# Small paddle-wheeled rover for soil tests

## Who and why
- An integrator installs soil beds for planetary research. One customer's site needs a small rover to show how soil type changes the running of a lunar vehicle.
- Volume: 2 a year.

## What it must do
- Run 700 mm at a steady 60 mm/s, steering itself straight.
- Drive up a bed tilted to 30°. The soil, not the drive, must set the limit.
- Give 0.93 N·m briefly at each driven wheel, the break-out torque of the site's single-wheel rig.
- Report wheel angle and motor current.
- Let one person change a wheel in 5 minutes with one tool, removing nothing else.

## What it must fit
- Wheel drum 100 mm across and 25 mm wide, as on the rig; track 220 mm, to match the bed's two scan lines.
- Length up to 340 mm; height up to 190 mm without leads, to pass the scanner.
- At least 40 mm clear under everything that doesn't touch the soil.
- On a hard floor, the axle rises and falls by 2.5 mm at most.
- Mass up to 500 g.
- The site's software runs on a Spresense main board and its extension board, loaded by USB without dismantling. Signal pins stay within reach.

## Supply and safety
- 5 V bench supply by loose leads; 19 W at most with every driven wheel jammed.
- Swapped leads do no harm. The wheels stop if the controller loses power. A switch on the rover cuts the drives for handling.

## Surroundings
- Indoors, 15 to 30 °C, dry soil simulant with fine dust.

## Cost and maker
- Parts and materials under €600 a rover, without tooling.
- The maker is an instrument workshop with milling, turning, sheet metal, several kinds of printing and an electronics bench. It buys castings, mouldings and bare circuit boards.

**Design reasoning**

## What the soil bed asks

**1. Load cases.** I size at the 500 g limit.
- Climbing 30°: the slope takes 0.5 × 9.81 × sin 30° = 2.5 N. If a trailing foot carries half the normal load and friction reaches 1, it drags with 2.1 N. With lug tips at 60 mm radius, two wheels need 4.6 × 0.06 / 2 = 0.14 N·m each.
- Whole weight on one wheel: 4.9 N.
- Jammed wheel: 0.93 N·m, or 0.93 / 0.06 = 15.5 N at one lug tip.

## Two wheels and a dragging foot

**2. Number of wheels.** Four driven wheels would be steadier. But four drives of 5 V and 1.8 A draw 36 W when jammed, against 19 W allowed. Two draw 18 W, which leaves 1 W for the logic. The rover steers by running them at different speeds.

**3. Third foot.** A castor needs a swivel and an axle in the dust. I choose a fixed skid, 30 mm wide, with a flat sole and a heel of 60 mm radius. It has nothing to clog.

**4. Axle under the front wall.** The axle lies 1 mm ahead of the frame's front face, on slanted legs. Upright legs below the same bolts would bring it about 35 mm back, nearer to the centre of gravity, and the rover would pitch forward sooner.

**5. Boards inside the frame.** A flat deck would leave the boards and the spare USB lead without a guard. Boards on top of a box this tall would put the supply plug about 199 mm up, above the 190 limit. The boards stand on the floor of an open box, 152 × 100 × 60 mm. Windows in the sides and the open top leave the pins and the switch within reach.

## The drive, and a wheel that hangs on it

**6. Motor.** A plain gearmotor would need its own encoder and driver. A Dynamixel XC330-M288-T has both, reports angle and current, and stalls at 0.93 N·m. I take a fifth of that, 0.19 N·m, as its lasting torque, against 0.14 needed. The 60 mm/s asks for about 10 rpm; the servo runs free at 81.

**7. Servo upright, output low.** The output is 9.5 mm from one end of the 34 mm case. With that end down, the foot reaches 13 mm below the axle at the body's 8° pitch and leaves 45 mm of clearance on a hard floor. The other way up, about 30 mm would be left, which fails.

**8. Bearings.** A separate axle with its own bearings adds pieces and needs lining up. The weight gives 4.9 N at 30.5 mm from the horn, or 150 N·mm, and side forces at the lugs can add to it. Until a gear is added (see the check), I let the servo's two ball bearings carry the wheel, subject to test. Four screws hold the case to the floor of the leg's pocket.

**9. Hub.** The track puts the wheel's middle 30.5 mm outside the horn's face, so a 30 mm hub fills the gap. Four 2 mm screws on a 12 mm circle drive it in shear: 0.93 / (4 × 0.006) = 39 N each. Two flats, 19 mm apart, drive the wheel. Two M2.5 screws stand fast in the hub, so a wheel comes off with one nut driver from outside.

**10. Lugs.** Each wheel has twelve, 10 mm high. On a hard floor the axle moves between 60.0 mm (on one lug) and 58.15 mm (on two), a change of 1.85 mm. Ten lugs would give 2.7 mm, over the limit. A jammed lug bends at its root with 15.5 × 10 / (25 × 2.41² / 6) = 6.4 MPa.

## Legs that don't twist the thin side walls

**11. Ledge.** The wheel's middle is 60 mm outside the frame, so 4.9 N gives 290 N·mm. Two bolts in a row through a 2 mm wall would leave the wall to bend. A ledge under the frame takes a third bolt, 12 mm inside the wall's outer face, into the floor. If it took the whole moment, it would carry 290 / 12 = 24 N, or 78 N if a jammed lug pushes up with 15.5 N.

## One material for two rovers a year

**12. Material and process.** Folded aluminium would be stiff enough, but needs folds, set-in nuts and separate board posts. Moulds are out at two a year. The cost aim decides for filament printing in PETG, which forms posts and nut slots in the same run. PLA softens too near the temperature of a hard-worked servo.

**13. Print directions.** Side and end walls lie on their outer faces, so their flanges stand up without support. The skid is printed on edge, with layers that follow its curve. Legs lie on their outer faces, with the ears supported. Wheels lie on their outer sides, so lug bending stays within the layers.

**14. Nuts.** M3 lock nuts slide into printed slots that stop them turning and falling out. Only the two rear floor nuts are loose.

## Power, signals and leads

**15. Boards.** I buy the controller and its extension board, and make one two-layer FR4 shield. It joins the serial port to the servo bus and brings signal pins out on socket strips.

**16. Two supply pairs.** The motor pair goes through a 4 A fuse and two FETs back to back, which block swapped leads. They conduct only while the slide switch is on and the controller holds its enable pin high. The logic pair has a keyed, latched plug, resettable fuses and a diode.

**17. Routes.** Servo wires pass through two 14 × 6 mm slots in the floor and down behind the legs. The USB plug passes through the front wall's lower slot; the spare lead lies in loops inside the frame.

## Making

- Print floor, sides, end walls, legs, skid, covers, hubs and wheels in PETG, the thick ones, such as legs and wheels, with a sparse filling.
- Drill the hubs' horn-screw holes to 2.1 mm in a jig.
- Buy the bare shield and solder it on the bench.
- Buy servos, boards, connectors, leads, screws, nuts and inserts.

## Assembly and service

1. Melt the inserts into floor and hubs. Bolt the skid under the floor.
2. Set the wheel screws in the hubs with threadlocker.
3. Put servo, cover and hub on each leg, and plug in its cable. Bolt the leg to its side wall, and both to the floor.
4. Load the end walls with nuts, slide them in and fasten them.
5. Fit the controller stack, USB lead, shield, plugs and supply leads.
6. Fit the wheels; tighten their nuts to 0.1 N·m above their running torque.
7. Run it lifted, and try the switch and a pulled logic plug.

## Check against the brief

- 60 mm/s over 700 mm, running straight: the speed is met (about 10 of 81 rpm); straight running isn't shown. Wheel angles don't reveal a turn through uneven slip, so a gyro must be added to the shield, then tested.
- 30° climb: torque met against slope and drag, 0.14 of 0.19 N·m. Losses in the soil are to be tested. I expect slip before 30°: the skid leaves the wheels about 2.1 N of load there, and the slope alone takes 2.5 N. Weight moved forward would load the wheels but tip the rover sooner downhill, so I must ask the buyer: may slip below 30° stand as the soil's limit, or must the two servos also drive a second pair of wheels in the skid's place, geared down twice as far so that each jammed wheel keeps its torque, which would take the rover past 500 g?
- 0.93 N·m at each wheel: the servo gives it at stall on a full 5 V; what the leads, fuse and FETs take off is to be measured. The wheel falls short by that loss, so a reduction gear must go between servo and hub, its ratio worked out from the measurement and the gear's own friction. The speed has room for it, but the wheel then needs its own axle and bearings, closed off from the dust together with the gear. Whether its bearings, the hub and the leg bear the 15.5 N of a jammed lug, and the skid the counter-torque on the body, is to be tested.
- Angle and current: reported by the servo. With the gear, its angle must be divided by the ratio, and the gear's play measured.
- Wheel change: one tool, two nuts, nothing else removed; the 5 minutes are to be tested.
- Drum 100 mm, width 25 mm, track 220 mm: met.
- Length: met, 309 of 340 mm. Height: met, 169 of 190 mm.
- Clearance: met on a hard floor, 45 mm at the feet; missed where the lugs sink in whole, with about 37 mm left. The gear must therefore also set the servo higher, so that the foot, and any part of gear or hub outside the drum, ends at most 50 − 40 = 10 mm below the axle. How far the drum itself sinks is to be measured, and comes off that.
- Axle rise and fall: met as drawn, 1.85 + 0.4 for the play in the wheel's seat = 2.25 of 2.5 mm. The print's runout is to be measured, and the lug tips trued if it takes more than the rest.
- Mass: to be weighed. The 450 g is an estimate without the added gears, axles and bearings, which must keep within the 50 g left, and it counts on the sparse filling in the thick prints; printed solid, the rover would pass 500 g.
- Controller, USB and pins: met; both boards are fitted, and the USB lead's free end and the socket strips are reached through the open top.
- Power: 5 × (2 × 1.8 + 0.2) = 19 W by the ratings, with nothing to spare; to be measured. If it is more, the servos' drive must be limited and the gear make up the torque.
- Swapped leads, logic failure, hand switch: provided for in the circuit, though its fuses, FETs, diode and buffers aren't drawn; to be tested.
- Dust: to be tested, once the boards, which are open to it, are coated and their free sockets capped. So is the servos' warmth in their pockets at 30 °C.
- Cost: not costed; the parts list must be priced against the €600. Printing, a single print material and the skid serve it.

Weak spots that stay open:
- Downhill, the rover can tip forward. I estimate its centre of gravity 49 mm behind the axle and 93 mm up, so the limit is near 28°. I must ask the buyer if it also drives down 30°; that centre must then sit below 49 / tan 30° = 85 mm.
- In reverse, the skid's square end can dig in; it must be curved up.
- The servo bearings take every knock on a wheel, until it has its own.
- The supply leads have no clamp on the frame, so a tug reaches the connectors; one must be added.
- In a run, the stop is the bench supply's output switch, which must stand within the operator's reach.

The model below still has the servo straight on the hub, without the gear, the shorter foot, the gyro, the circuit's small parts, the boards' coating and caps, the curved skid end or the lead clamp. All hold up its release, as do the buyer's answers on climb and descent.

design.py (build123d, millimetres) builds the pieces and their assembly, and ends with product, the parts list, where each made piece names the folder of its shop programs. Its other words: bodies: what moves as one, the first standing still; joins: how the copies of a body hold; joints: a tree, each at 0 in the pose drawn; rolls: how it runs on the floor; cables: drawn only; order: each copy with the way it comes from, and how far; show: about six seconds of the product at work; along: threaded on before the wire is fixed; yearly: how many are made in a year; spec: the ratings, loads, sizes and flows of such a product; drives: what moves each axis. Part 1 of 2:

FILE: design.py
"""Two-wheeled lunar test rover: a printed open frame on two slanted legs with paddle wheels, and a trailing skid."""
import math

from build123d import *


# ---------------------------------------------------------------- sizes
# Body coordinates: x back from the front wall, y from the middle plane, z up from the frame's underside.

# Holes and fits for printed pieces
M3, M3_CLEAR, M2, M2_CLEAR = 3, 3.4, 2, 2.4
STUD_D, STUD_CLEAR = 2.5, 2.9
PLAY = 0.2  # on each side
LEAD_IN = 0.4
TRAP_FLATS, TRAP_W, TRAP_H, TRAP_MOUTH = 5.7, 10, 5.2, 2.2  # an M3 lock nut is pushed into this slot, which keeps it
TRAP_LIP_Z, TRAP_LIP, TRAP_SHOULDER = 3.8, 1, 2

# Frame
BODY_L, BODY_W, BODY_H = 152, 100, 60
WALL = 2
FRAME_EDGE_R = 1.5
RIM_W = 6.5
TAB_L, TAB_W = 10, 29
GUSSET = 6
PAD_X, PAD_L, PAD_W = 96, 18, 17
PAD_HOLE_PITCH, PAD_HOLE_IN = 16, 10
WINDOW_L, WINDOW_H, WINDOW_R, POST_W = 51, 35, 3, 16
SPARE_HOLE_D, SPARE_HOLE_IN = 3, 7.5
TAB_SCREW_X, TAB_SCREW_Y = 5.5, 29
FRONT_SEAT_L, REAR_SEAT_L = 33, 21  # under the floor, as wide as the tabs
END_W, END_H = BODY_W - 2 * (WALL + PLAY), BODY_H - 2 * WALL
SLOT_W, SLOT_H, SLOT_PITCH, SLOT_R = 74, 12, 22, 1
END_HOLE_PITCH_Y, END_HOLE_PITCH_Z = 70, 43
TAB_SCREWS = [(x, y) for x in (TAB_SCREW_X, BODY_L - TAB_SCREW_X) for y in (-TAB_SCREW_Y, TAB_SCREW_Y)]

# Floor
FLOOR_T = 3
FLOOR_TOP = WALL + FLOOR_T
FLOOR_L, FLOOR_W, FLOOR_R = BODY_L - 2 * (TAB_L + PLAY), END_W, 3
FLOOR_SCREW_X, FLOOR_SCREW_Y = 16, 34
FLOOR_SCREWS = [(BODY_L - FLOOR_SCREW_X, y) for y in (-FLOOR_SCREW_Y, FLOOR_SCREW_Y)]
NUT_NOTCH_L, NUT_NOTCH_W = 13, 7
CABLE_SLOT_X, CABLE_SLOT_Y, CABLE_SLOT_L, CABLE_SLOT_W = 68, 36, 14, 6  # passes a bus plug
BOSS_D, BOSS_H = 8, 6
INSERT_OVER, INSERT_L = 1, 4  # a heat-set insert's hole is this much over its thread
PEG_D, PEG_H = 2.8, 2.5

# Axle
AXLE_X, AXLE_Z = -1, -49
PITCH = 8  # the body stands nose up

# Servo, Dynamixel XC330 case
SERVO_W, SERVO_L, SERVO_T, SERVO_R = 20, 34, 23, 2
STALL_TORQUE, FREE_RPM = 0.93, 81  # N m and rpm at 5 V
SERVO_NOSE = 9.5  # from the output to the lower end
SERVO_MID = SERVO_L / 2 - SERVO_NOSE
SERVO_PITCH_X, SERVO_PITCH_Y, SERVO_PILOT_D = 16, 30, 1.6
SERVO_HOLES = [(i * SERVO_PITCH_X / 2, SERVO_MID + k * SERVO_PITCH_Y / 2) for k in (-1, 1) for i in (-1, 1)]
COVER_SCREWS = SERVO_HOLES[::3]
PORT_Y, PORT_W, PORT_T, PORT_DEPTH = 8, 11, 10, 3  # the recess round each bus socket
HORN_D, HORN_H, HORN_PCD, HORN_GAP = 16, 3, 12, 0.2
HORN_BORE_D, HORN_SHAFT_D, HORN_SHAFT_L, HORN_WELL_D, HORN_WELL_H = 8, 7.94, 6, 5, 1.5

# Leg
LEG_W, LEG_TOP, LEG_KNEE, LEG_HIP_X = 26, 12.5, -24.5, 53
LEG_FRONT_ANGLE, LEG_REAR_ANGLE = 42, 46
LEG_BROW_R, LEG_CORNER_R, LEG_EDGE = 8, 2, 0.7
FOOT_W, FOOT_DROP = 24, 12
EAR_T, EAR_H, EAR_END, EAR_R = 3.5, 10, 4.5, 1.5
LEG_SCREW_XS, LEG_SCREW_Z = (15.5, 53.5), 5.5
LEDGE_X, LEDGE_L, LEDGE_T, LEDGE_W, LEDGE_SCREW_Y = 24, 18, 8, 18, 38  # takes the wheel's overhang into the floor
LEDGE_SCREWS = [(LEDGE_X, y) for y in (-LEDGE_SCREW_Y, LEDGE_SCREW_Y)]
COVER_T, HORN_ROOM = 1.5, 0.5
LEG_IN = BODY_W / 2 + EAR_T
HORN_FACE = LEG_IN + SERVO_T + HORN_H

# Wheel
DRUM_D, WHEEL_W = 100, 25
RIM_T, WEB_T = 2, 5
LUGS, LUG_H, LUG_T, LUG_BLEND_R = 12, 10, 1.5, 0.8
LUG_ROOT_T = 2.5  # where it enters the rim
STUD_PITCH = 15
SEAT_H = 2  # the flat recess that centres the wheel on its hub and drives it
LUG_LEAD, RIGHT_LUG_LEAD = 10.5, 13
AXLE_HEIGHT = (DRUM_D / 2 + LUG_H) * math.cos(math.radians(LUG_LEAD)) + LUG_T / 2 * math.sin(math.radians(LUG_LEAD))

# Hub: it stands on the horn, so the wheel runs on the servo's own two ball bearings
HUB_L, HUB_D, HUB_NECK_L, HUB_SPIGOT_H, HUB_MOUTH = 30, 20, 1.8, 1, 0.3
HUB_FLANGE_D, HUB_FLANGE_T, HUB_FLATS, HUB_FLUTE_W = 24, INSERT_L, 19, 5.1
HUB_BORE_D, HUB_FLOOR_T = 4, 3.4  # a 6 mm screw enters the horn by 2.6 of the 3 that the servo allows
HUB_FIT_D = 2.1  # drilled to size, so that the four shanks drive the hub in shear, 39 N each at stall
HUB_FACE = HORN_FACE + HUB_L
WEB_IN = HUB_FACE - SEAT_H
HORN_SCREWS = [(HORN_PCD / 2 * math.cos(a), HORN_PCD / 2 * math.sin(a)) for a in map(math.radians, (45, 135, 225, 315))]
STUDS = [(-STUD_PITCH / 2, 0), (STUD_PITCH / 2, 0)]

# Skid
SKID_W, SKID_T, SKID_ANGLE, SKID_HEEL_R = 30, 3.5, 40, 60
SKID_ROOT_X, SKID_TIP_X = 86, 254
RIB_W, RIB_H = 3.5, 2.2
SKID_FLANGE_FRONT, SKID_FLANGE_REAR, SKID_FLANGE_T = 40, 18, 4  # from the root
BRACE_L = 95  # the rib deepens toward the root
SKID_SCREWS = [(x, y) for x in (52, 66) for y in (-9, 9)]

# Board stack, measured back from its front edge; outline, holes and headers of the Arduino Uno R3 shield standard
BOARD_X, CARRIER_L, BOARD_L, BOARD_W, BOARD_T, BOARD_R = 24.5, 68.58, 55, 53.34, 1.6, 1.5
GRID, PIN, PIN_HOLE_D, PIN_OUT, PIN_TAIL, SOCKET_H, SOCKET_DEPTH = 2.54, 0.64, 1, 6, 3, 8.5, 6.5
PINCH = 0.04  # a socket's springs close this much on its pin or plug
HEADER_Y, STRIP_Y = 9.5 * GRID, 21.1
CARRIER_HOLE_D = 3.2
CARRIER_SCREWS = [(21.5 * GRID, HEADER_Y), (GRID, 7.5 * GRID), (GRID, -3.5 * GRID)]
CARRIER_PEG = (21 * GRID, -HEADER_Y)
HEADERS = {"power": (8, 12.5 * GRID, 1), "analog": (6, 4.5 * GRID, 1), "upper": (10, 15.1 * GRID, -1), "lower": (8, 5.5 * GRID, -1)}  # pins, middle, side
STRIPS = ("analog", "upper", "lower")  # the supply pins of the power header aren't brought out
CARRIER_Z = FLOOR_TOP + BOSS_H
BOARD_Z = CARRIER_Z + BOARD_T + SOCKET_H + GRID

# Controller, Spresense main board
CONTROLLER_X, CONTROLLER_Y, CONTROLLER_L, CONTROLLER_W, CONTROLLER_LIFT = 6, -1, 50, 20.6, 3  # on the carrier, clear of its screws
SPACER_PITCH_X, SPACER_PITCH_Y, SPACER_HOLE_D = 45, 16, 2.2
SPACER_D, SPACER_NECK_D, SPACER_BARB_D, SPACER_TIP_D, SPACER_BARB_H, SPACER_SLIT = 3.5, 2.1, 2.8, 1.6, 1.5, 0.8
SPACERS = [((CONTROLLER_L + i * SPACER_PITCH_X) / 2, k * SPACER_PITCH_Y / 2) for i in (-1, 1) for k in (-1, 1)]
MEZZANINE_X, MEZZANINE_L, MEZZANINE_W, MEZZANINE_H = 26, 22, 3, 2
CARD_SLOT_AT, CARD_SLOT, CARD = (61.5, -21), (12, 11.3, 1.6), (11.2, 10, 0.9)  # microSD
PROCESSOR = (7, 7, 1)
RECEPTACLE_L, RECEPTACLE_W, RECEPTACLE_H, RECEPTACLE_OUT = 6, 7.5, 2.6, 0.5  # USB micro-B

# Parts on the bus board
EH_PITCH, EH_L, EH_W, EH_H, EH_WALL, EH_FLOOR, EH_PIN_OFF, EH_HOLE_D = 2.5, 10, 3.8, 6, 0.5, 1.5, 0.3, 0.95  # JST EH, 3 poles
EH_PLUG_L, EH_PLUG_H, EH_KEY_W, EH_PIN_H = 9.5, 6.5, 4, 5
EH_GRIP = EH_H - EH_FLOOR
BUS_COLUMNS, BUS_ROWS = (23.5, 29, 34.5), (-1, 11.5)
BUS_SOCKETS = [(x, y) for y in BUS_ROWS for x in BUS_COLUMNS]
LEFT_SOCKET, RIGHT_SOCKET = BUS_SOCKETS[4], BUS_SOCKETS[5]
TERMINAL_AT, TERMINAL_PITCH, TERMINAL_PIN_D, TERMINAL_HOLE_D = (50, 0), 3.5, 0.9, 1.2
TERMINAL_FRONT, TERMINAL_BACK, TERMINAL_H, TERMINAL_SHOULDER, TERMINAL_CROWN = 4.5, 3.1, 9.2, 5.5, 4
TERMINAL_POLES = (TERMINAL_PITCH / 2, -TERMINAL_PITCH / 2)  # plus, minus
ENTRY_Z, ENTRY_D, ENTRY_L = 3, 1.5, 5.5
CLAMP_L, CLAMP_HEAD_D, CLAMP_HEAD_H, CLAMP_SLOT, CLAMP_WELL_D, CLAMP_WELL_H = 3.2, 2.6, 1.2, 0.5, 2.8, 2.8
CAN_AT, CAN_D, CAN_H, CAN_BASE, CAN_BASE_H, CAN_MARK, CAN_R = (46, 9), 8, 10, 8.3, 1.5, 1, 0.5
INLET_AT, PA_PITCH, PA_PIN_D, PA_HOLE_D = (29, 19.5), 2, 0.5, 0.8  # the logic supply's inlet: JST PA, 2 poles
PA_L, PA_W, PA_H, PA_WALL, PA_FLOOR, PA_PIN_H, PA_PLUG_H, PA_KEY = 6, 3.8, 6.5, 0.6, 1.5, 5, 8, 0.8
LATCH_W, LATCH_T, LATCH_Z, LATCH_BARB, LATCH_RAMP, LATCH_GAP, LATCH_TAB_H = 2.4, 0.6, 2.5, 0.5, 1.2, 0.1, 2
LOGIC_POLES = (PA_PITCH / 2, -PA_PITCH / 2)  # plus, minus
SWITCH_AT, SWITCH_L, SWITCH_W, SWITCH_H, SWITCH_SKIN, SWITCH_FOOT = (25.5, -13.5), 12.7, 6.9, 8, 0.2, 0.8
SWITCH_PITCH, SWITCH_PIN, SWITCH_HOLE_D = 4.7, (1.2, 0.4, 3.2), 1.6
LEVER_L, LEVER_W, LEVER_H, LEVER_SUNK, LEVER_TRAVEL, LEVER_PLAY = 4, 3, 4, 1, 4, 0.1
SLEEVE_L, SLEEVE_D, SLEEVE_ANGLE, SLEEVE_BEND_R, SLEEVE_LAND = 12, 2.5, 60, 2, 0.5

# USB lead: grip width, height and length; shell width, height and length
USB_D, USB_RELIEF_L, USB_RELIEF_D, USB_GRIP_R = 3.5, 6, (4.3, 5.5), 1
MICRO_GRIP, MICRO_SHELL, MICRO_PROUD = (10.6, 7, 33), (6.85, 1.8, 6.5), 1  # USB micro-B
A_GRIP, A_SHELL = (15, 8, 26), (12, 4.5, 12)  # USB type A
A_SHELL_T, A_WINDOW, A_WINDOW_PITCH = 0.3, 2.3, 5.6
A_PLUG_X, A_PLUG_Y = 88.5, -7  # the free end lies on the carrier, behind the bus board
WIRE_D, LEAD_D, BARE_D = 1.3, 1.6, 1.1

ON_BASE = (Align.CENTER, Align.CENTER, Align.MIN)
UNDER_TOP = (Align.CENTER, Align.CENTER, Align.MAX)


def tan(degrees):
    return math.tan(math.radians(degrees))


def polar(length, degrees):
    return Vector(length * math.cos(math.radians(degrees)), length * math.sin(math.radians(degrees)))


# ---------------------------------------------------------------- printed pieces


def nut_way(flats):
    """Plan of a slot that is open toward +y and ends in a nut's corner."""
    with BuildSketch(mode=Mode.PRIVATE) as way:
        RegularPolygon(flats / 2, 6, major_radius=False, rotation=30)
        Rectangle(flats, TRAP_W, align=(Align.CENTER, Align.MIN))
    return way.sketch


def nut_trap(back):
    """A lock nut slides in from +y and stands on z = 0: the cheeks keep it from turning, the lips from falling or being pushed out by its screw."""
    slot, throat = nut_way(TRAP_FLATS), nut_way(TRAP_FLATS - 2 * TRAP_LIP)
    with BuildPart(mode=Mode.PRIVATE) as trap:
        with BuildSketch(Plane.XZ.offset(back)) as section:
            Rectangle(TRAP_W, TRAP_H, align=(Align.CENTER, Align.MIN))
            chamfer(section.vertices().group_by(Axis.Y)[-1], TRAP_SHOULDER)
        extrude(amount=-back - TRAP_MOUTH)
        with BuildSketch():
            add(slot)
            with Locations((0, TRAP_MOUTH)):
                Trapezoid(TRAP_FLATS + 2 * LEAD_IN, LEAD_IN, 45, rotation=180, align=(Align.CENTER, Align.MIN))
        extrude(amount=TRAP_LIP_Z, mode=Mode.SUBTRACT)
        loft([Pos(0, 0, TRAP_LIP_Z) * slot, Pos(0, 0, TRAP_LIP_Z + TRAP_LIP) * throat], ruled=True, mode=Mode.SUBTRACT)
        extrude(throat, amount=TRAP_H, mode=Mode.SUBTRACT)
    return trap.part


def make_left_side():
    """Side wall with two windows and a flange above and below. Outer face on y = 0, flanges toward +y."""
    tab_hole_y, slope, trap = BODY_W / 2 - TAB_SCREW_Y, PAD_W - RIM_W, nut_trap(LEG_SCREW_Z - WALL)
    with BuildSketch() as rim:
        Rectangle(BODY_L, RIM_W, align=Align.MIN)
        for x, way in ((0, 1), (BODY_L, -1)):
            corners = [(0, 0), (TAB_L + GUSSET, 0), (TAB_L + GUSSET, RIM_W), (TAB_L, RIM_W + GUSSET), (TAB_L, TAB_W), (0, TAB_W)]
            Polygon(*[(x + way * u, v) for u, v in corners[::way]], align=None)
        with Locations((PAD_X, RIM_W)):
            Trapezoid(PAD_L + 2 * slope, slope, 45, align=(Align.CENTER, Align.MIN))
    with BuildPart() as side:
        Box(BODY_L, WALL, BODY_H, align=Align.MIN)
        with BuildSketch(Plane.XY, Plane.XY.offset(BODY_H - WALL)):
            add(rim.sketch)
        extrude(amount=WALL)
        # seats for the floor
        with BuildSketch():
            Rectangle(FRONT_SEAT_L, TAB_W, align=Align.MIN)
            with Locations((BODY_L, 0)):
                Rectangle(REAR_SEAT_L, TAB_W, align=(Align.MAX, Align.MIN))
        extrude(amount=WALL)
        fillet(side.faces().sort_by(Axis.Y)[0].edges(), FRAME_EDGE_R)
        # windows, spare holes and leg screws
        with BuildSketch(Plane.XZ):
            with Locations((BODY_L / 2, BODY_H / 2)):
                with GridLocations(WINDOW_L + POST_W, 0, 2, 1):
                    RectangleRounded(WINDOW_L, WINDOW_H, WINDOW_R)
                with GridLocations(BODY_L - 2 * SPARE_HOLE_IN, BODY_H - 2 * SPARE_HOLE_IN, 2, 2):
                    Circle(SPARE_HOLE_D / 2)
            with Locations(*[(x, LEG_SCREW_Z) for x in LEG_SCREW_XS]):
                Circle(M3_CLEAR / 2)
        extrude(amount=-WALL, mode=Mode.SUBTRACT)
        # holes through tabs and pads
        with BuildSketch():
            with Locations((TAB_SCREW_X, tab_hole_y), (BODY_L - TAB_SCREW_X, tab_hole_y)):
                Circle(M3_CLEAR / 2)
            with Locations((PAD_X, PAD_HOLE_IN)), GridLocations(PAD_HOLE_PITCH, 0, 2, 1):
                Circle(SPARE_HOLE_D / 2)
        extrude(amount=BODY_H, mode=Mode.SUBTRACT)
        with BuildSketch():
            with Locations(*[(x, BODY_W / 2 + y) for x, y in (LEDGE_SCREWS[0], FLOOR_SCREWS[0])]):
                Circle(M3_CLEAR / 2)
        extrude(amount=WALL, mode=Mode.SUBTRACT)
        # traps for the legs' nuts, open upward
        with Locations(*[Location((x, WALL, LEG_SCREW_Z), (90, 180, 0)) for x in LEG_SCREW_XS]):
            add(trap)
    return side.part


def make_right_side():
    with BuildPart() as side:
        add(make_left_side())
        mirror(about=Plane.XZ, mode=Mode.REPLACE)
    return side.part


def make_end_wall():
    """Channel with two slots, the same at front and rear. Outer face on x = 0, flanges toward +x."""
    trap = nut_trap(TAB_SCREW_X - WALL)
    with BuildPart() as end:
        with BuildSketch(Plane.XZ):
            Rectangle(TAB_L, END_H, align=(Align.MIN, Align.CENTER))
            with Locations((WALL, 0)):
                Rectangle(TAB_L, END_H - 2 * WALL, align=(Align.MIN, Align.CENTER), mode=Mode.SUBTRACT)
        extrude(amount=END_W / 2, both=True)
        chamfer(end.edges().filter_by(Axis.Y).group_by(Axis.X)[-1].sort_by(Axis.Z)[::3], LEAD_IN)
        with BuildSketch(Plane.YZ):
            with GridLocations(0, SLOT_PITCH, 1, 2):
                RectangleRounded(SLOT_W, SLOT_H, SLOT_R)
            with GridLocations(END_HOLE_PITCH_Y, END_HOLE_PITCH_Z, 2, 2):
                Circle(SPARE_HOLE_D / 2)
        extrude(amount=WALL, mode=Mode.SUBTRACT)
        with Locations((TAB_SCREW_X, -TAB_SCREW_Y), (TAB_SCREW_X, TAB_SCREW_Y)):
            Hole(M3_CLEAR / 2)
        # traps for the nuts, inside both flanges
        with Locations(Rot(0, 0, 0), Rot(180, 0, 0)):
            with Locations(*[Location((TAB_SCREW_X, y, WALL - END_H / 2), (0, 0, -90)) for y in (-TAB_SCREW_Y, TAB_SCREW_Y)]):
                add(trap)
    return end.part


def make_floor():
    """Plate with four bosses for the boards and four traps for the skid's nuts. Underside on z = 0, x as in the body."""
    screws = [(BOARD_X + x, y) for x, y in CARRIER_SCREWS]
    peg, trap = (BOARD_X + CARRIER_PEG[0], CARRIER_PEG[1]), nut_trap(TRAP_W / 2)
    with BuildPart() as floor:
        with BuildSketch() as plate:
            with Locations((BODY_L / 2, 0)):
                Rectangle(FLOOR_L, FLOOR_W)
            with Locations(*[(x, k * FLOOR_W / 2) for x in LEG_SCREW_XS for k in (-1, 1)]):
                Rectangle(NUT_NOTCH_L, 2 * NUT_NOTCH_W, mode=Mode.SUBTRACT)
            fillet(plate.vertices(), FLOOR_R)
            with Locations((CABLE_SLOT_X, 0)), GridLocations(0, 2 * CABLE_SLOT_Y, 1, 2):
                SlotOverall(CABLE_SLOT_L, CABLE_SLOT_W, mode=Mode.SUBTRACT)
            with Locations(*FLOOR_SCREWS, *LEDGE_SCREWS, *SKID_SCREWS):
                Circle(M3_CLEAR / 2, mode=Mode.SUBTRACT)
        extrude(amount=FLOOR_T)
        # the cable slots' edges are broken on both faces
        slots = [wire for face in floor.faces().filter_by(Plane.XY) for wire in face.inner_wires() if wire.length > 2 * CABLE_SLOT_L]
        chamfer([edge for wire in slots for edge in wire.edges()], LEAD_IN)
        with Locations(*[Location((x, y, FLOOR_T), (0, 0, 0 if y > 0 else 180)) for x, y in SKID_SCREWS]):
            add(trap)
        with BuildSketch(Plane.XY.offset(FLOOR_T)):
            with Locations(*screws, peg):
                Circle(BOSS_D / 2)
        extrude(amount=BOSS_H)
        with Locations((*peg, FLOOR_T + BOSS_H)):
            Cylinder(PEG_D / 2, PEG_H, align=ON_BASE)
        chamfer(floor.edges().group_by(Axis.Z)[-1], LEAD_IN)
        with Locations(*[(x, y, FLOOR_T + BOSS_H) for x, y in screws]):
            CounterSinkHole((M3 + INSERT_OVER) / 2, (M3 + INSERT_OVER) / 2 + LEAD_IN, BOSS_H, 90)
    return floor.part


def leg_outline():
    """The leg seen from the side, about the axle: x back, y up."""
    top, knee, hip = LEG_TOP - AXLE_Z, LEG_KNEE - AXLE_Z, LEG_HIP_X - AXLE_X
    brow = -FOOT_W / 2 + (top - knee) / tan(LEG_FRONT_ANGLE)
    hock = top - (hip - FOOT_W / 2) * tan(LEG_REAR_ANGLE)
    with BuildSketch(mode=Mode.PRIVATE) as outline:
        Polygon((-FOOT_W / 2, -FOOT_DROP), (FOOT_W / 2, -FOOT_DROP), (FOOT_W / 2, hock), (hip, top), (brow, top), (-FOOT_W / 2, knee), align=None)
        fillet(outline.vertices().sort_by_distance((brow, top, 0))[0], LEG_BROW_R)
        fillet(outline.vertices().filter_by(lambda v: abs(v.X) < FOOT_W / 2 + PLAY or v.X > hip - PLAY), LEG_CORNER_R)
    return outline.sketch


def make_left_leg():
    """Slanted leg with two ears and a ledge above, and the servo's pocket below. Inner face on z = 0, +z outward."""
    outline, frame_y, trap = leg_outline(), -AXLE_Z, nut_trap(LEG_IN - LEDGE_SCREW_Y)
    ear_x = sum(LEG_SCREW_XS) / 2 - AXLE_X
    ear_l = LEG_SCREW_XS[1] - LEG_SCREW_XS[0] + 2 * EAR_END
    with BuildPart() as leg:
        extrude(outline, amount=LEG_W)
        chamfer(leg.faces().sort_by(Axis.Z)[-1].edges(), LEG_EDGE)  # a chamfer for the soft edge, as this face lies on the bed
        # ears, and the ledge under the frame
        with BuildSketch():
            add(outline)
            with Locations((ear_x, frame_y)):
                Rectangle(ear_l, BODY_H, align=(Align.CENTER, Align.MIN), mode=Mode.INTERSECT)
                RectangleRounded(ear_l, EAR_H, EAR_R, align=(Align.CENTER, Align.MIN))
            with Locations(*[(x - AXLE_X, frame_y + LEG_SCREW_Z) for x in LEG_SCREW_XS]):
                Circle(M3_CLEAR / 2, mode=Mode.SUBTRACT)
        extrude(amount=-EAR_T)
        with BuildSketch():
            with Locations((LEDGE_X - AXLE_X, frame_y)):
                Rectangle(LEDGE_L, LEDGE_T, align=(Align.CENTER, Align.MAX))
        extrude(amount=-EAR_T - LEDGE_W)
        chamfer(leg.edges().group_by(Axis.Z)[0], LEAD_IN)
        with Locations(Plane((LEDGE_X - AXLE_X, frame_y, LEDGE_SCREW_Y - LEG_IN), z_dir=(0, 1, 0))):
            Hole(M3_CLEAR / 2, LEDGE_T)
        with Locations(Location((LEDGE_X - AXLE_X, frame_y - LEDGE_T, LEDGE_SCREW_Y - LEG_IN), (90, 0, 180))):
            add(trap)
        # pocket for the servo, with a notch at each bus socket
        with BuildSketch():
            with Locations((0, SERVO_MID)):
                RectangleRounded(SERVO_W + 2 * PLAY, SERVO_L + 2 * PLAY, SERVO_R + PLAY)
        extrude(amount=SERVO_T, mode=Mode.SUBTRACT)
        chamfer(leg.faces().filter_by(Plane.XY).sort_by_distance((0, -FOOT_DROP, 0))[0].inner_wires()[0].edges(), LEAD_IN)
        with Locations((0, PORT_Y)):
            Box(FOOT_W + 2 * LEG_CORNER_R, PORT_W, PORT_T, align=ON_BASE, mode=Mode.SUBTRACT)
        # the servo is screwed to the pocket's floor at all four corners
        with Locations((0, 0, LEG_W)):
            Hole(HORN_D / 2 + HORN_ROOM)
            with Locations(*SERVO_HOLES):
                Hole(M2_CLEAR / 2, LEG_W - SERVO_T)
    return leg.part


def make_right_leg():
    with BuildPart() as leg:
        add(make_left_leg())
        mirror(about=Plane.YZ, mode=Mode.REPLACE)
    return leg.part


def make_servo_cover():
    """Flat lid over the servo's back; the same piece fits both legs."""
    outline = leg_outline()
    with BuildPart() as cover:
        with BuildSketch():
            add(outline)
            with Locations((0, SERVO_MID)):
                RectangleRounded(FOOT_W, 2 * (FOOT_DROP + SERVO_MID), LEG_CORNER_R, mode=Mode.INTERSECT)
            with Locations((0, PORT_Y)), GridLocations(FOOT_W, 0, 2, 1):
                RectangleRounded(FOOT_W - SERVO_W + 2 * PORT_DEPTH, PORT_W, LEG_CORNER_R / 2, mode=Mode.SUBTRACT)
            with Locations(*COVER_SCREWS):
                Circle(M2_CLEAR / 2, mode=Mode.SUBTRACT)
        extrude(amount=COVER_T)
    return cover.part


def hub_flange(play=0):
    """Outline of the hub's flange, whose two flats drive the wheel; with play, of the wheel's seat."""
    with BuildSketch(mode=Mode.PRIVATE) as flange:
        Circle(HUB_FLANGE_D / 2 + play)
        Rectangle(2 * HUB_FLANGE_D, HUB_FLATS + 2 * play, mode=Mode.INTERSECT)
    return flange.sketch


def make_hub():
    """Carries the wheel clear of the leg. The horn's face is z = 0; four deep bores lead to the horn's screws, two flutes to the wheel's."""
    flange, flange_z, spigot_r = hub_flange(), HUB_L - HUB_FLANGE_T, HORN_WELL_D / 2 - PLAY
    with BuildPart() as hub:
        with BuildSketch(Plane.XZ):
            Polygon((0, -HUB_SPIGOT_H), (spigot_r - LEAD_IN, -HUB_SPIGOT_H), (spigot_r, LEAD_IN - HUB_SPIGOT_H), (spigot_r, 0),
                    (HORN_D / 2, 0), (HORN_D / 2, HUB_NECK_L), (HUB_D / 2, HUB_NECK_L + (HUB_D - HORN_D) / 2), (HUB_D / 2, flange_z),
                    (HUB_FLANGE_D / 2, flange_z), (HUB_FLANGE_D / 2, HUB_L), (0, HUB_L), align=None)
        revolve(axis=Axis.Z)
        extrude(flange, amount=HUB_L, both=True, mode=Mode.INTERSECT)
        chamfer(hub.faces().sort_by(Axis.Z)[-1].edges(), LEAD_IN)
        with BuildSketch():
            with GridLocations(STUD_PITCH + HUB_FLUTE_W, 0, 2, 1):
                SlotCenterToCenter(HUB_FLUTE_W, HUB_FLUTE_W)
        extrude(amount=flange_z, mode=Mode.SUBTRACT)
        with Locations((0, 0, HUB_L)):
            with Locations(*HORN_SCREWS):
                CounterBoreHole(HUB_FIT_D / 2, HUB_BORE_D / 2, HUB_L - HUB_FLOOR_T)
            with Locations(*STUDS):
                Hole((STUD_D + INSERT_OVER) / 2, HUB_FLANGE_T)
        chamfer([edge for wire in hub.faces().sort_by(Axis.Z)[-1].inner_wires() for edge in wire.edges()], HUB_MOUTH)
    return hub.part


def make_wheel():
    """Thin drum with twelve lugs on a closed central web. The web's inner face is z = 0."""
    seat, root_r, tip_r = hub_flange(PLAY), DRUM_D / 2 - RIM_T / 2, DRUM_D / 2 + LUG_H
    with BuildPart() as wheel:
        with BuildSketch(Plane.XY.offset(WEB_T / 2)) as tread:
            Circle(DRUM_D / 2)
            with PolarLocations(0, LUGS):
                Polygon((root_r, -LUG_ROOT_T / 2), (tip_r, -LUG_T / 2), (tip_r, LUG_T / 2), (root_r, LUG_ROOT_T / 2), align=None)
            fillet(tread.vertices().filter_by(lambda v: math.hypot(v.X, v.Y) < DRUM_D / 2 + PLAY), LUG_BLEND_R)
            Circle(DRUM_D / 2 - RIM_T, mode=Mode.SUBTRACT)
        extrude(amount=WHEEL_W / 2, both=True)
        Cylinder(root_r, WEB_T, align=ON_BASE)
        # the hub's seat, with a lead-in at its edge and at the screws' holes
        extrude(seat, amount=SEAT_H, mode=Mode.SUBTRACT)
        chamfer(wheel.faces().filter_by(Plane.XY).sort_by_distance((root_r / 2, 0, 0))[0].inner_wires()[0].edges(), LEAD_IN)
        with Locations((0, 0, WEB_T)), Locations(*STUDS):
            Hole(STUD_CLEAR / 2, WEB_T)
        chamfer([edge for wire in wheel.faces().sort_by_distance((0, 0, SEAT_H))[0].inner_wires() for edge in wire.edges()], LEAD_IN)
    return wheel.part


def skid_sole(lift):
    """Root, heel and tip of the skid's underside, or of the line that runs lift above it, from the root's place under the floor."""
    floor_z = AXLE_Z - AXLE_HEIGHT / math.cos(math.radians(PITCH)) + (SKID_ROOT_X - AXLE_X) * tan(PITCH) - WALL
    heel_x = (-SKID_FLANGE_T - floor_z) / (tan(SKID_ANGLE) + tan(PITCH))
    tip_x = SKID_TIP_X - SKID_ROOT_X
    root = Vector(lift / math.sin(math.radians(SKID_ANGLE)), -SKID_FLANGE_T)
    heel = Vector(heel_x, floor_z + heel_x * tan(PITCH)) + polar(lift / math.cos(math.radians(SKID_ANGLE + PITCH) / 2), 90 - (SKID_ANGLE - PITCH) / 2)
    tip = Vector(tip_x, floor_z + tip_x * tan(PITCH)) + polar(lift, 90 + PITCH)
    return root, heel, tip


def skid_band(low, high):
    with BuildSketch(mode=Mode.PRIVATE) as band:
        with BuildLine():
            FilletPolyline(*skid_sole(low), radius=SKID_HEEL_R - low)
            FilletPolyline(*skid_sole(high), radius=SKID_HEEL_R - high)
            Line(skid_sole(low)[0], skid_sole(high)[0])
            Line(skid_sole(low)[2], skid_sole(high)[2])
        make_face()
    return band.sketch


def make_skid():
    """Ribbed ski whose sole lies flat on the ground. The flange's top is z = 0, the root x = 0."""
    strip, rib = skid_band(0, SKID_T), skid_band(SKID_T / 2, SKID_T + RIB_H)
    rib_root = skid_sole(SKID_T + RIB_H)[0]
    with BuildPart() as skid:
        with BuildSketch(Plane.XZ):
            add(strip)
            with Locations((-SKID_FLANGE_FRONT, -SKID_FLANGE_T)):
                Rectangle(SKID_FLANGE_FRONT + SKID_FLANGE_REAR, SKID_FLANGE_T, align=Align.MIN)
        extrude(amount=SKID_W / 2, both=True)
        with BuildSketch(Plane.XZ):
            add(rib)
            Polygon(rib_root, rib_root + polar(BRACE_L, -SKID_ANGLE), (SKID_FLANGE_REAR, -SKID_FLANGE_T), align=None)
        extrude(amount=RIB_W / 2, both=True)
        with Locations(*[(x - SKID_ROOT_X, y) for x, y in SKID_SCREWS]):
            Hole(M3_CLEAR / 2, SKID_FLANGE_T)
    return skid.part


# ---------------------------------------------------------------- bus board and what is soldered to it


def row(count, pitch, middle=0):
    return [middle + (k - (count - 1) / 2) * pitch for k in range(count)]


def make_bus_board():
    """Shield that joins the controller's serial port and the motor supply to the servo bus. Origin: middle of the front edge."""
    with BuildPart() as board:
        with BuildSketch():
            RectangleRounded(BOARD_L, BOARD_W, BOARD_R, align=(Align.MIN, Align.CENTER))
            for names, y in ((HEADERS, HEADER_Y), (STRIPS, STRIP_Y)):
                with Locations(*[(u, side * y) for count, x, side in map(HEADERS.get, names) for u in row(count, GRID, x)]):
                    Circle(PIN_HOLE_D / 2, mode=Mode.SUBTRACT)
            with Locations(*[(x - EH_PIN_OFF, v) for x, y in BUS_SOCKETS for v in row(3, EH_PITCH, y)]):
                Circle(EH_HOLE_D / 2, mode=Mode.SUBTRACT)
            with Locations(*[(TERMINAL_AT[0], TERMINAL_AT[1] + v) for v in TERMINAL_POLES]):
                Circle(TERMINAL_HOLE_D / 2, mode=Mode.SUBTRACT)
            with Locations(INLET_AT), GridLocations(PA_PITCH, 0, 2, 1):
                Circle(PA_HOLE_D / 2, mode=Mode.SUBTRACT)
            with Locations(SWITCH_AT), GridLocations(SWITCH_PITCH, 0, 3, 1):
                Circle(SWITCH_HOLE_D / 2, mode=Mode.SUBTRACT)
        extrude(amount=BOARD_T)
    return board.part


def make_header_bar(count):
    """Hangs under the board, whose underside is z = 0."""
    with BuildPart() as bar:
        with BuildSketch():
            Rectangle(count * GRID, GRID)
            with GridLocations(GRID, 0, count, 1):
                Rectangle(PIN, PIN, mode=Mode.SUBTRACT)
        extrude(amount=-GRID)
    return bar.part


def make_header_pins(count):
    with BuildPart() as pins:
        with BuildSketch(Plane.XY.offset(PIN_TAIL)):
            with GridLocations(GRID, 0, count, 1):
                Rectangle(PIN, PIN)
        extrude(amount=-(PIN_TAIL + GRID + PIN_OUT))
    return pins.part


def eh_nose(less=0):
    """Section of the part of an EH plug that enters its socket, with the key on the +x side."""
    with BuildSketch(mode=Mode.PRIVATE) as nose:
        Rectangle(EH_W - 2 * EH_WALL - less, EH_L - 2 * EH_WALL - less)
        Rectangle(EH_W / 2, EH_KEY_W, align=(Align.MIN, Align.CENTER))
    return nose.sketch


def make_bus_socket():
    nose = eh_nose(PINCH)
    with BuildPart() as socket:
        Box(EH_W, EH_L, EH_H, align=ON_BASE)
        with BuildSketch(Plane.XY.offset(EH_FLOOR)):
            add(nose)
        extrude(amount=EH_GRIP, mode=Mode.SUBTRACT)
        with BuildSketch(Plane.XY.offset(-PIN_TAIL)):
            with Locations((-EH_PIN_OFF, 0)), GridLocations(0, EH_PITCH, 1, 3):
                Circle(PIN / 2)
        extrude(amount=PIN_TAIL + EH_PIN_H)
    return socket.part


def make_bus_plug():
    """The tip is z = 0; the wires leave at the top."""
    nose = eh_nose()
    with BuildPart() as plug:
        extrude(nose, amount=EH_GRIP)
        with Locations((0, 0, EH_GRIP)):
            Box(EH_W, EH_PLUG_L, EH_PLUG_H - EH_GRIP, align=ON_BASE)
        with BuildSketch():
            with Locations((-EH_PIN_OFF, 0)), GridLocations(0, EH_PITCH, 1, 3):
                Circle(PIN / 2)
        extrude(amount=EH_GRIP, mode=Mode.SUBTRACT)
    return plug.part


def make_terminal():
    """Two-pole screw terminal; the wires enter from +x."""
    with BuildPart() as terminal:
        with BuildSketch(Plane.XZ):
            Polygon((-TERMINAL_BACK, 0), (TERMINAL_FRONT, 0), (TERMINAL_FRONT, TERMINAL_SHOULDER), (TERMINAL_CROWN / 2, TERMINAL_H),
                    (-TERMINAL_CROWN / 2, TERMINAL_H), (-TERMINAL_BACK, TERMINAL_SHOULDER), align=None)
        extrude(amount=TERMINAL_PITCH, both=True)
        with BuildSketch(Plane.YZ.offset(TERMINAL_FRONT)):
            with Locations(*[(v, ENTRY_Z) for v in TERMINAL_POLES]):
                Circle(ENTRY_D / 2)
        extrude(amount=-ENTRY_L, mode=Mode.SUBTRACT)
        with Locations(*[(0, v) for v in TERMINAL_POLES]):
            Cylinder(TERMINAL_PIN_D / 2, PIN_TAIL, align=UNDER_TOP)
            with Locations((0, 0, TERMINAL_H)):
                CounterBoreHole(M2 / 2, CLAMP_WELL_D / 2, CLAMP_WELL_H, TERMINAL_H - ENTRY_Z)
    return terminal.part


def make_clamp_screw():
    """The terminal's slotted screw; its tip is z = 0."""
    with BuildPart() as screw:
        Cylinder(M2 / 2, CLAMP_L, align=ON_BASE)
        with Locations((0, 0, CLAMP_L)):
            Cylinder(CLAMP_HEAD_D / 2, CLAMP_HEAD_H, align=ON_BASE)
        with Locations((0, 0, CLAMP_L + CLAMP_HEAD_H)):
            Box(CLAMP_SLOT, CLAMP_HEAD_D, CLAMP_HEAD_H / 2, align=UNDER_TOP, mode=Mode.SUBTRACT)
    return screw.part


def make_capacitor():
    with BuildPart() as can:
        Box(CAN_BASE, CAN_BASE, CAN_BASE_H, align=ON_BASE)
        chamfer(can.edges().filter_by(Axis.Z).group_by(Axis.X)[0], CAN_MARK)
        Cylinder(CAN_D / 2, CAN_H, align=ON_BASE)
        fillet(can.edges().group_by(Axis.Z)[-1], CAN_R)
    return can.part


def make_socket_strip(count):
    """Stands on the board beside a header, and brings its pins out for jumper leads."""
    with BuildPart() as strip:
        Box(count * GRID, GRID, SOCKET_H, align=ON_BASE)
        with GridLocations(GRID, 0, count, 1):
            Cylinder(PIN / 2, PIN_TAIL, align=UNDER_TOP)
            with Locations((0, 0, SOCKET_H)):
                Box(PIN - PINCH, PIN - PINCH, SOCKET_DEPTH, align=UNDER_TOP, mode=Mode.SUBTRACT)
    return strip.part


def pa_nose():
    """Section of the part of a PA plug that enters its socket; two cut corners key it."""
    with BuildSketch(mode=Mode.PRIVATE) as nose:
        Rectangle(PA_L - 2 * PA_WALL, PA_W - 2 * PA_WALL)
        chamfer(nose.vertices().group_by(Axis.Y)[0], PA_KEY)
    return nose.sketch


def make_lead_socket():
    """Shrouded socket of the logic supply, with the catch for the plug's latch on its +y side."""
    nose = pa_nose()
    with BuildPart() as socket:
        Box(PA_L, PA_W, PA_H, align=ON_BASE)
        with BuildSketch(Plane.XY.offset(PA_FLOOR)):
            add(nose)
        extrude(amount=PA_H, mode=Mode.SUBTRACT)
        with BuildSketch(Plane.XY.offset(-PIN_TAIL)):
            with GridLocations(PA_PITCH, 0, 2, 1):
                Circle(PA_PIN_D / 2)
        extrude(amount=PIN_TAIL + PA_PIN_H)
        with BuildSketch(Plane.YZ):
            Polygon((PA_W / 2, LATCH_Z), (PA_W / 2 + LATCH_BARB, LATCH_Z), (PA_W / 2, LATCH_Z + LATCH_RAMP), align=None)
        extrude(amount=LATCH_W / 2, both=True)
    return socket.part


def make_lead_plug():
    """Latching plug with shrouded contacts, and a shrunk sleeve over its two leads. Origin as its socket's."""
    nose, hook_y, hook_z = pa_nose(), PA_W / 2 + LATCH_GAP, LATCH_Z - LATCH_GAP
    arm_y, back_y, top = hook_y + LATCH_BARB, hook_y + LATCH_BARB + LATCH_T, PA_PLUG_H + LATCH_TAB_H
    with BuildPart() as plug:
        with BuildSketch(Plane.XY.offset(PA_FLOOR)):
            add(nose)
            with GridLocations(PA_PITCH, 0, 2, 1):
                Circle(PA_PIN_D / 2, mode=Mode.SUBTRACT)
        extrude(amount=PA_H - PA_FLOOR)
        with Locations((0, 0, PA_H)):
            Box(PA_L, PA_W, PA_PLUG_H - PA_H, align=ON_BASE)
        with BuildSketch(Plane.YZ):
            Polygon((0, PA_H), (arm_y, PA_H), (arm_y, hook_z), (hook_y, hook_z), (arm_y, hook_z - LATCH_RAMP), (back_y, hook_z - LATCH_RAMP),
                    (back_y, top), (arm_y, top), (arm_y, PA_H + LATCH_T), (0, PA_H + LATCH_T), align=None)
        extrude(amount=LATCH_W / 2, both=True)
        with BuildSketch(Plane.XY.offset(PA_PLUG_H)):
            SlotCenterToCenter(PA_PITCH, SLEEVE_D)
        extrude(amount=SLEEVE_L)
    return plug.part


def make_switch_body():
    """Slide switch in a folded steel frame; it stands on z = 0."""
    with BuildPart() as switch:
        Box(SWITCH_L - 2 * SWITCH_SKIN, SWITCH_W - 2 * SWITCH_SKIN, SWITCH_FOOT, align=ON_BASE)
        with Locations((0, 0, SWITCH_H)):
            Box(SWITCH_L, SWITCH_W, SWITCH_H - SWITCH_FOOT, align=UNDER_TOP)
            Box(LEVER_L + LEVER_TRAVEL, LEVER_W + 2 * LEVER_PLAY, LEVER_SUNK, align=UNDER_TOP, mode=Mode.SUBTRACT)
        with GridLocations(SWITCH_PITCH, 0, 3, 1):
            Box(*SWITCH_PIN, align=UNDER_TOP)
    return switch.part


def make_switch_lever():
    """At the -x end of its travel. Origin as its switch's."""
    with BuildPart() as lever:
        with Locations((-LEVER_TRAVEL / 2, 0, SWITCH_H + LEVER_H)):
            Box(LEVER_L, LEVER_W, LEVER_H + LEVER_SUNK, align=UNDER_TOP)
    return lever.part


SLEEVE_FOOT = Vector(SLEEVE_LAND, SLEEVE_BEND_R) + polar(SLEEVE_BEND_R, SLEEVE_ANGLE - 90) + polar(SLEEVE_LAND, SLEEVE_ANGLE)
SLEEVE_TOP = SLEEVE_FOOT + polar(SLEEVE_L, SLEEVE_ANGLE)


def make_ferrule():
    """Sleeved pin, bent up where it leaves the terminal, whose face is x = 0."""
    foot = Plane((SLEEVE_FOOT.X, 0, SLEEVE_FOOT.Y), z_dir=Plane.XZ.from_local_coords(polar(1, SLEEVE_ANGLE)))
    with BuildPart() as ferrule:
        with BuildLine(Plane.XZ):
            Line((-ENTRY_L, 0), (SLEEVE_LAND, 0))
            bend = JernArc((SLEEVE_LAND, 0), (1, 0), SLEEVE_BEND_R, SLEEVE_ANGLE)
            Line(bend @ 1, SLEEVE_FOOT)
        with BuildSketch(Plane.YZ.offset(-ENTRY_L)):
            Circle(ENTRY_D / 2)
        sweep()
        with BuildSketch(foot):
            Circle(SLEEVE_D / 2)
        extrude(amount=SLEEVE_L)
    return ferrule.part


# ---------------------------------------------------------------- bought units


def make_servo_case():
    """The back is z = 0, the output on the z axis; an EH socket lies in each side."""
    nose = eh_nose(PINCH)
    with BuildPart() as case:
        with BuildSketch():
            with Locations((0, SERVO_MID)):
                RectangleRounded(SERVO_W, SERVO_L, SERVO_R)
            with Locations(*SERVO_HOLES):
                Circle(SERVO_PILOT_D / 2, mode=Mode.SUBTRACT)
        extrude(amount=SERVO_T)
        with Locations((0, PORT_Y)), GridLocations(SERVO_W, 0, 2, 1):
            Box(2 * PORT_DEPTH, PORT_W, PORT_T, align=ON_BASE, mode=Mode.SUBTRACT)
        for way in (-1, 1):
            with BuildSketch(Plane(servo_port(way))):
                add(nose)
                with Locations((-EH_PIN_OFF, 0)), GridLocations(0, EH_PITCH, 1, 3):
                    Circle(PIN / 2, mode=Mode.SUBTRACT)
            extrude(amount=EH_GRIP, mode=Mode.SUBTRACT)
        with Locations((0, 0, SERVO_T)):
            Hole(HORN_BORE_D / 2, HORN_SHAFT_L)
    return case.part


def servo_port(way):
    """Where a plug's tip lies in the servo's +x or -x socket."""
    return Location((way * (SERVO_W / 2 - PORT_DEPTH - EH_GRIP), PORT_Y, PORT_T / 2), (0, way * 90, 0))


def make_servo_horn():
    """Its face is z = 0."""
    with BuildPart() as horn:
        Cylinder(HORN_D / 2, HORN_H - HORN_GAP, align=UNDER_TOP)
        Cylinder(HORN_SHAFT_D / 2, HORN_H + HORN_SHAFT_L, align=UNDER_TOP)
        Hole(HORN_WELL_D / 2, HORN_WELL_H)
        with Locations(*HORN_SCREWS):
            Hole(SERVO_PILOT_D / 2, HORN_H)
    return horn.part


def make_carrier():
    """Extension board with the shield sockets and the controller's socket. Origin as the bus board's."""
    mezzanine = (CONTROLLER_X + MEZZANINE_X, CONTROLLER_Y)
    with BuildPart() as carrier:
        with BuildSketch():
            RectangleRounded(CARRIER_L, BOARD_W, BOARD_R, align=(Align.MIN, Align.CENTER))
            with Locations(*CARRIER_SCREWS, CARRIER_PEG):
                Circle(CARRIER_HOLE_D / 2, mode=Mode.SUBTRACT)
            with Locations((CONTROLLER_X, CONTROLLER_Y)), Locations(*SPACERS):
                Circle(SPACER_HOLE_D / 2, mode=Mode.SUBTRACT)
        extrude(amount=BOARD_T)
        with Locations((0, 0, BOARD_T)):
            for count, x, side in HEADERS.values():
                with Locations((x, side * HEADER_Y)):
                    Box(count * GRID, GRID, SOCKET_H, align=ON_BASE)
                with Locations((x, side * HEADER_Y, SOCKET_H)), GridLocations(GRID, 0, count, 1):
                    Box(PIN - PINCH, PIN - PINCH, SOCKET_DEPTH, align=UNDER_TOP, mode=Mode.SUBTRACT)
            with Locations(mezzanine):
                Box(MEZZANINE_L + 2, MEZZANINE_W + 2, CONTROLLER_LIFT, align=ON_BASE)
                with Locations((0, 0, CONTROLLER_LIFT)):
                    Box(MEZZANINE_L - PINCH, MEZZANINE_W - PINCH, MEZZANINE_H, align=UNDER_TOP, mode=Mode.SUBTRACT)
    return carrier.part


def make_card_slot():
    """Metal shell on the carrier; its mouth faces -y."""
    with BuildPart() as slot:
        Box(*CARD_SLOT, align=ON_BASE)
        with Locations((0, -CARD_SLOT[1] / 2, CARD_SLOT[2] / 2)):
            Box(*CARD, align=(Align.CENTER, Align.MIN, Align.CENTER), mode=Mode.SUBTRACT)
    return slot.part

def make_controller():
    """Microcontroller board; its underside is z = 0, its USB socket at x = 0."""
    with BuildPart() as controller:
        with BuildSketch():
            RectangleRounded(CONTROLLER_L, CONTROLLER_W, BOARD_R, align=(Align.MIN, Align.CENTER))
            with Locations(*SPACERS):
                Circle(SPACER_HOLE_D / 2, mode=Mode.SUBTRACT)
        extrude(amount=BOARD_T)
        with Locations((MEZZANINE_X, 0)):
            Box(MEZZANINE_L, MEZZANINE_W, MEZZANINE_H, align=UNDER_TOP)
            with Locations((0, 0, BOARD_T)):
                Box(*PROCESSOR, align=ON_BASE)
        with Locations((RECEPTACLE_L / 2 - RECEPTACLE_OUT, 0, BOARD_T)):
            Box(RECEPTACLE_L, RECEPTACLE_W, RECEPTACLE_H, align=ON_BASE)
        with BuildSketch(Plane.YZ.offset(-RECEPTACLE_OUT)):
            with Locations((0, BOARD_T + RECEPTACLE_H / 2)):
                Rectangle(MICRO_SHELL[0] - PINCH, MICRO_SHELL[1] - PINCH)
        extrude(amount=MICRO_SHELL[2] - MICRO_PROUD, mode=Mode.SUBTRACT)
    return controller.part


def make_spacer():
    """Snaps into the carrier below and the controller above; its middle is z = 0."""
    shoulder = CONTROLLER_LIFT / 2
    barb = shoulder + BOARD_T
    with BuildPart() as spacer:
        with BuildSketch(Plane.XZ):
            Polygon((0, 0), (SPACER_D / 2, 0), (SPACER_D / 2, shoulder), (SPACER_NECK_D / 2, shoulder), (SPACER_NECK_D / 2, barb),
                    (SPACER_BARB_D / 2, barb), (SPACER_TIP_D / 2, barb + SPACER_BARB_H), (0, barb + SPACER_BARB_H), align=None)
        revolve(axis=Axis.Z)
        with Locations((0, 0, shoulder / 2)):
            Box(SPACER_SLIT, SPACER_D, barb + SPACER_BARB_H, align=ON_BASE, mode=Mode.SUBTRACT)
        mirror(about=Plane.XY)
    return spacer.part


def make_usb_grip(wide, high, long):
    """Moulded grip and strain relief; the front is z = 0, the cable leaves toward -z."""
    with BuildPart() as grip:
        with BuildSketch():
            RectangleRounded(wide, high, high / 4)
        extrude(amount=USB_RELIEF_L - long)
        fillet(grip.edges().group_by(Axis.Z)[0], USB_GRIP_R)
        with Locations((0, 0, -long)):
            Cone(USB_RELIEF_D[0] / 2, USB_RELIEF_D[1] / 2, USB_RELIEF_L, align=ON_BASE)
    return grip.part


def make_micro_plug():
    with BuildPart() as plug:
        add(make_usb_grip(*MICRO_GRIP))
        Box(*MICRO_SHELL, align=ON_BASE)
    return plug.part


def make_usb_shell():
    wide, high, long = A_SHELL
    with BuildPart() as shell:
        Box(wide, high, long, align=ON_BASE)
        with Locations((0, 0, A_SHELL_T)):
            Box(wide - 2 * A_SHELL_T, high - 2 * A_SHELL_T, long, align=ON_BASE, mode=Mode.SUBTRACT)
        with Locations((0, 0, long / 2)), GridLocations(A_WINDOW_PITCH, 0, 2, 1):
            Box(A_WINDOW, high, A_WINDOW, mode=Mode.SUBTRACT)
        with Locations((0, -high / 4 + A_SHELL_T / 2, 0)):
            Box(wide - 2 * A_SHELL_T, high / 2 - A_SHELL_T, long - A_SHELL_T, align=ON_BASE)  # tongue
    return shell.part


# ---------------------------------------------------------------- fasteners

PAN_HEADS = {2: (3.8, 1.66), 3: (5.6, 2.4)}  # diameter, height: the 2 mm tapping screw, and ISO 7045 M3
TAPPING_POINT = 1.6
BUTTON_HEADS = {2.5: (4.7, 1.4, 1.5), 3: (5.7, 1.65, 2)}  # ISO 7380: diameter, height, key
LOCK_NUTS = {2.5: (5, 2, 2.75), 3: (5.5, 2.4, 4)}  # ISO 10511: across flats, height of the hexagon, whole height
COLLAR_IN = 0.15
HORN_SCREW_HEAD, HORN_SCREW_L, HORN_SCREW_PITCH = (3.5, 1.3), 6, 0.6  # the blunt tapping screw that comes with the servo


def make_pan_screw(d, length, point=0, head=None):
    head_d, head_h = head or PAN_HEADS[d]
    with BuildPart() as screw:
        Cylinder(head_d / 2, head_h, align=ON_BASE)
        fillet(screw.edges().group_by(Axis.Z)[-1], head_h / 2)
        Cylinder(d / 2, length - point, align=UNDER_TOP)
        if point:
            with Locations((0, 0, -length)):
                Cone(d / 10, d / 2, point, align=ON_BASE)
        else:
            chamfer(screw.edges().group_by(Axis.Z)[0], d / 10)
        with BuildSketch(Plane.XY.offset(head_h)):
            Rectangle(d, d / 5)
            Rectangle(d / 5, d)
        extrude(amount=-head_h / 2, mode=Mode.SUBTRACT)
    return screw.part


def make_button_screw(d, length):
    head_d, head_h, key = BUTTON_HEADS[d]
    with BuildPart() as screw:
        Cylinder(head_d / 2, head_h, align=ON_BASE)
        fillet(screw.edges().group_by(Axis.Z)[-1], 0.85 * head_h)
        Cylinder(d / 2, length, align=UNDER_TOP)
        chamfer(screw.edges().group_by(Axis.Z)[0], d / 10)
        with BuildSketch(Plane.XY.offset(head_h)):
            RegularPolygon(key / 2, 6, major_radius=False)
        extrude(amount=-head_h / 2, mode=Mode.SUBTRACT)
    return screw.part


def make_lock_nut(d):
    flats, high, whole = LOCK_NUTS[d]
    with BuildPart() as nut:
        Cylinder(flats / math.sqrt(3), high, align=ON_BASE)
        chamfer(nut.edges().filter_by(GeomType.CIRCLE), flats / 15)
        with BuildSketch():
            RegularPolygon(flats / 2, 6, major_radius=False)
        extrude(amount=high, mode=Mode.INTERSECT)
        Cylinder(flats / 2 - COLLAR_IN, whole, align=ON_BASE)
        fillet(nut.edges().group_by(Axis.Z)[-1], flats / 15)
        Hole(d / 2)
    return nut.part


def make_insert(d):
    with BuildPart() as insert:
        Cylinder((d + INSERT_OVER) / 2, INSERT_L, align=UNDER_TOP)
        Hole(d / 2)
    return insert.part


# ---------------------------------------------------------------- places

BODY = Location((0, 0, AXLE_HEIGHT), (0, PITCH, 0)) * Location((-AXLE_X, 0, -AXLE_Z))
# The two ends of the axle: z outward from the middle plane, y up the body.
LEFT = BODY * Location((AXLE_X, 0, AXLE_Z), (90, 0, 0))
RIGHT = LEFT * Rot(0, 180, 0)
LUG_PITCH = 360 / LUGS
LEFT_HUB = LEFT * Rot(0, 0, PITCH - LUG_LEAD + LUG_PITCH)
RIGHT_HUB = RIGHT * Rot(0, 0, RIGHT_LUG_LEAD - PITCH + LUG_PITCH)
SIDES = [(LEFT, 1), (RIGHT, -1)]  # with the way that their x points along the body
HUBS = [LEFT_HUB, RIGHT_HUB]
CARRIER = BODY * Pos(BOARD_X, 0, CARRIER_Z)
BOARD = BODY * Pos(BOARD_X, 0, BOARD_Z)
ON_BOARD = BOARD * Pos(0, 0, BOARD_T)
CONTROLLER = CARRIER * Pos(CONTROLLER_X, CONTROLLER_Y, BOARD_T + CONTROLLER_LIFT)
MICRO_PLUG = CONTROLLER * Location((-RECEPTACLE_OUT - MICRO_PROUD, 0, BOARD_T + RECEPTACLE_H / 2), (90, 90, 0))
A_PLUG = BODY * Location((A_PLUG_X, A_PLUG_Y, CARRIER_Z + BOARD_T + A_GRIP[1] / 2), (90, 0, 0))
BOARD_PLUGS = [ON_BOARD * Pos(x, y, EH_FLOOR) for x, y in (LEFT_SOCKET, RIGHT_SOCKET)]
SERVO_PLUGS = [side * Pos(0, 0, LEG_IN) * servo_port(way) for side, way in SIDES]
FERRULES = [ON_BOARD * Pos(TERMINAL_AT[0] + TERMINAL_FRONT, TERMINAL_AT[1] + v, ENTRY_Z) for v in TERMINAL_POLES]
INLET = ON_BOARD * Pos(*INLET_AT)
SWITCH = ON_BOARD * Pos(*SWITCH_AT) * Rot(0, 0, 180)  # its lever stands back: drives on
LEG_SCREWS = [side * Pos(way * (x - AXLE_X), LEG_SCREW_Z - AXLE_Z, 0) for side, way in SIDES for x in LEG_SCREW_XS]
FLIP, CORNER_TO_Y = Rot(180, 0, 0), Rot(0, 0, 30)


def header_at(name):
    _, x, side = HEADERS[name]
    return BOARD * Pos(x, side * HEADER_Y)


def strip_at(name):
    _, x, side = HEADERS[name]
    return ON_BOARD * Pos(x, side * STRIP_Y)


if __name__ == "__main__":
    end_wall, cover, hub, wheel = make_end_wall(), make_servo_cover(), make_hub(), make_wheel()
    case, horn, socket, plug = make_servo_case(), make_servo_horn(), make_bus_socket(), make_bus_plug()
    m3x12, m3x10, m3x6 = (make_pan_screw(M3, length) for length in (12, 10, 6))
    stud, stud_nut, m3x18 = make_button_screw(STUD_D, 12), make_lock_nut(STUD_D), make_button_screw(M3, 18)
    m2x8, m2x6 = make_pan_screw(M2, 8, TAPPING_POINT), make_pan_screw(M2, HORN_SCREW_L, head=HORN_SCREW_HEAD)
    nut3, insert, stud_insert = make_lock_nut(M3), make_insert(M3), make_insert(STUD_D)
    ferrule, clamp_screw, spacer = make_ferrule(), make_clamp_screw(), make_spacer()
    assembly = Compound(children=[
        BODY * Pos(0, 0, WALL) * make_floor(),  # Floor-1
        BODY * Pos(0, -BODY_W / 2, 0) * make_left_side(),  # Left side-1
        BODY * Pos(0, BODY_W / 2, 0) * make_right_side(),  # Right side-1
        BODY * Pos(0, 0, BODY_H / 2) * end_wall,  # End wall-1
        BODY * Location((BODY_L, 0, BODY_H / 2), (0, 0, 180)) * end_wall,  # End wall-2
        BODY * Pos(SKID_ROOT_X, 0, WALL) * make_skid(),  # Skid-1
        LEFT * Pos(0, 0, LEG_IN) * make_left_leg(),  # Left leg-1
        RIGHT * Pos(0, 0, LEG_IN) * make_right_leg(),  # Right leg-1
        LEFT * Pos(0, 0, LEG_IN - COVER_T) * cover,  # Servo cover-1
        LEFT * Pos(0, 0, -LEG_IN) * cover,  # Servo cover-2
        *[side * Pos(0, 0, LEG_IN) * case for side, _ in SIDES],  # Servo case
        *[at * Pos(0, 0, HORN_FACE) * horn for at in HUBS],  # Servo horn
        *[at * Pos(0, 0, HORN_FACE) * hub for at in HUBS],  # Hub
        *[at * Pos(0, 0, WEB_IN) * wheel for at in HUBS],  # Wheel
        CARRIER * make_carrier(),  # Carrier board-1
        CARRIER * Pos(*CARD_SLOT_AT, BOARD_T) * make_card_slot(),  # Card slot-1
        CONTROLLER * make_controller(),  # Controller board-1
        *[CONTROLLER * Pos(x, y, -CONTROLLER_LIFT / 2) * spacer for x, y in SPACERS],  # Controller spacer
        BOARD * make_bus_board(),  # Bus board-1
        header_at("upper") * make_header_bar(10),  # Header bar 10-1
        header_at("upper") * make_header_pins(10),  # Header pins 10-1
        *[header_at(name) * make_header_bar(8) for name in ("power", "lower")],  # Header bar 8
        *[header_at(name) * make_header_pins(8) for name in ("power", "lower")],  # Header pins 8
        header_at("analog") * make_header_bar(6),  # Header bar 6-1
        header_at("analog") * make_header_pins(6),  # Header pins 6-1
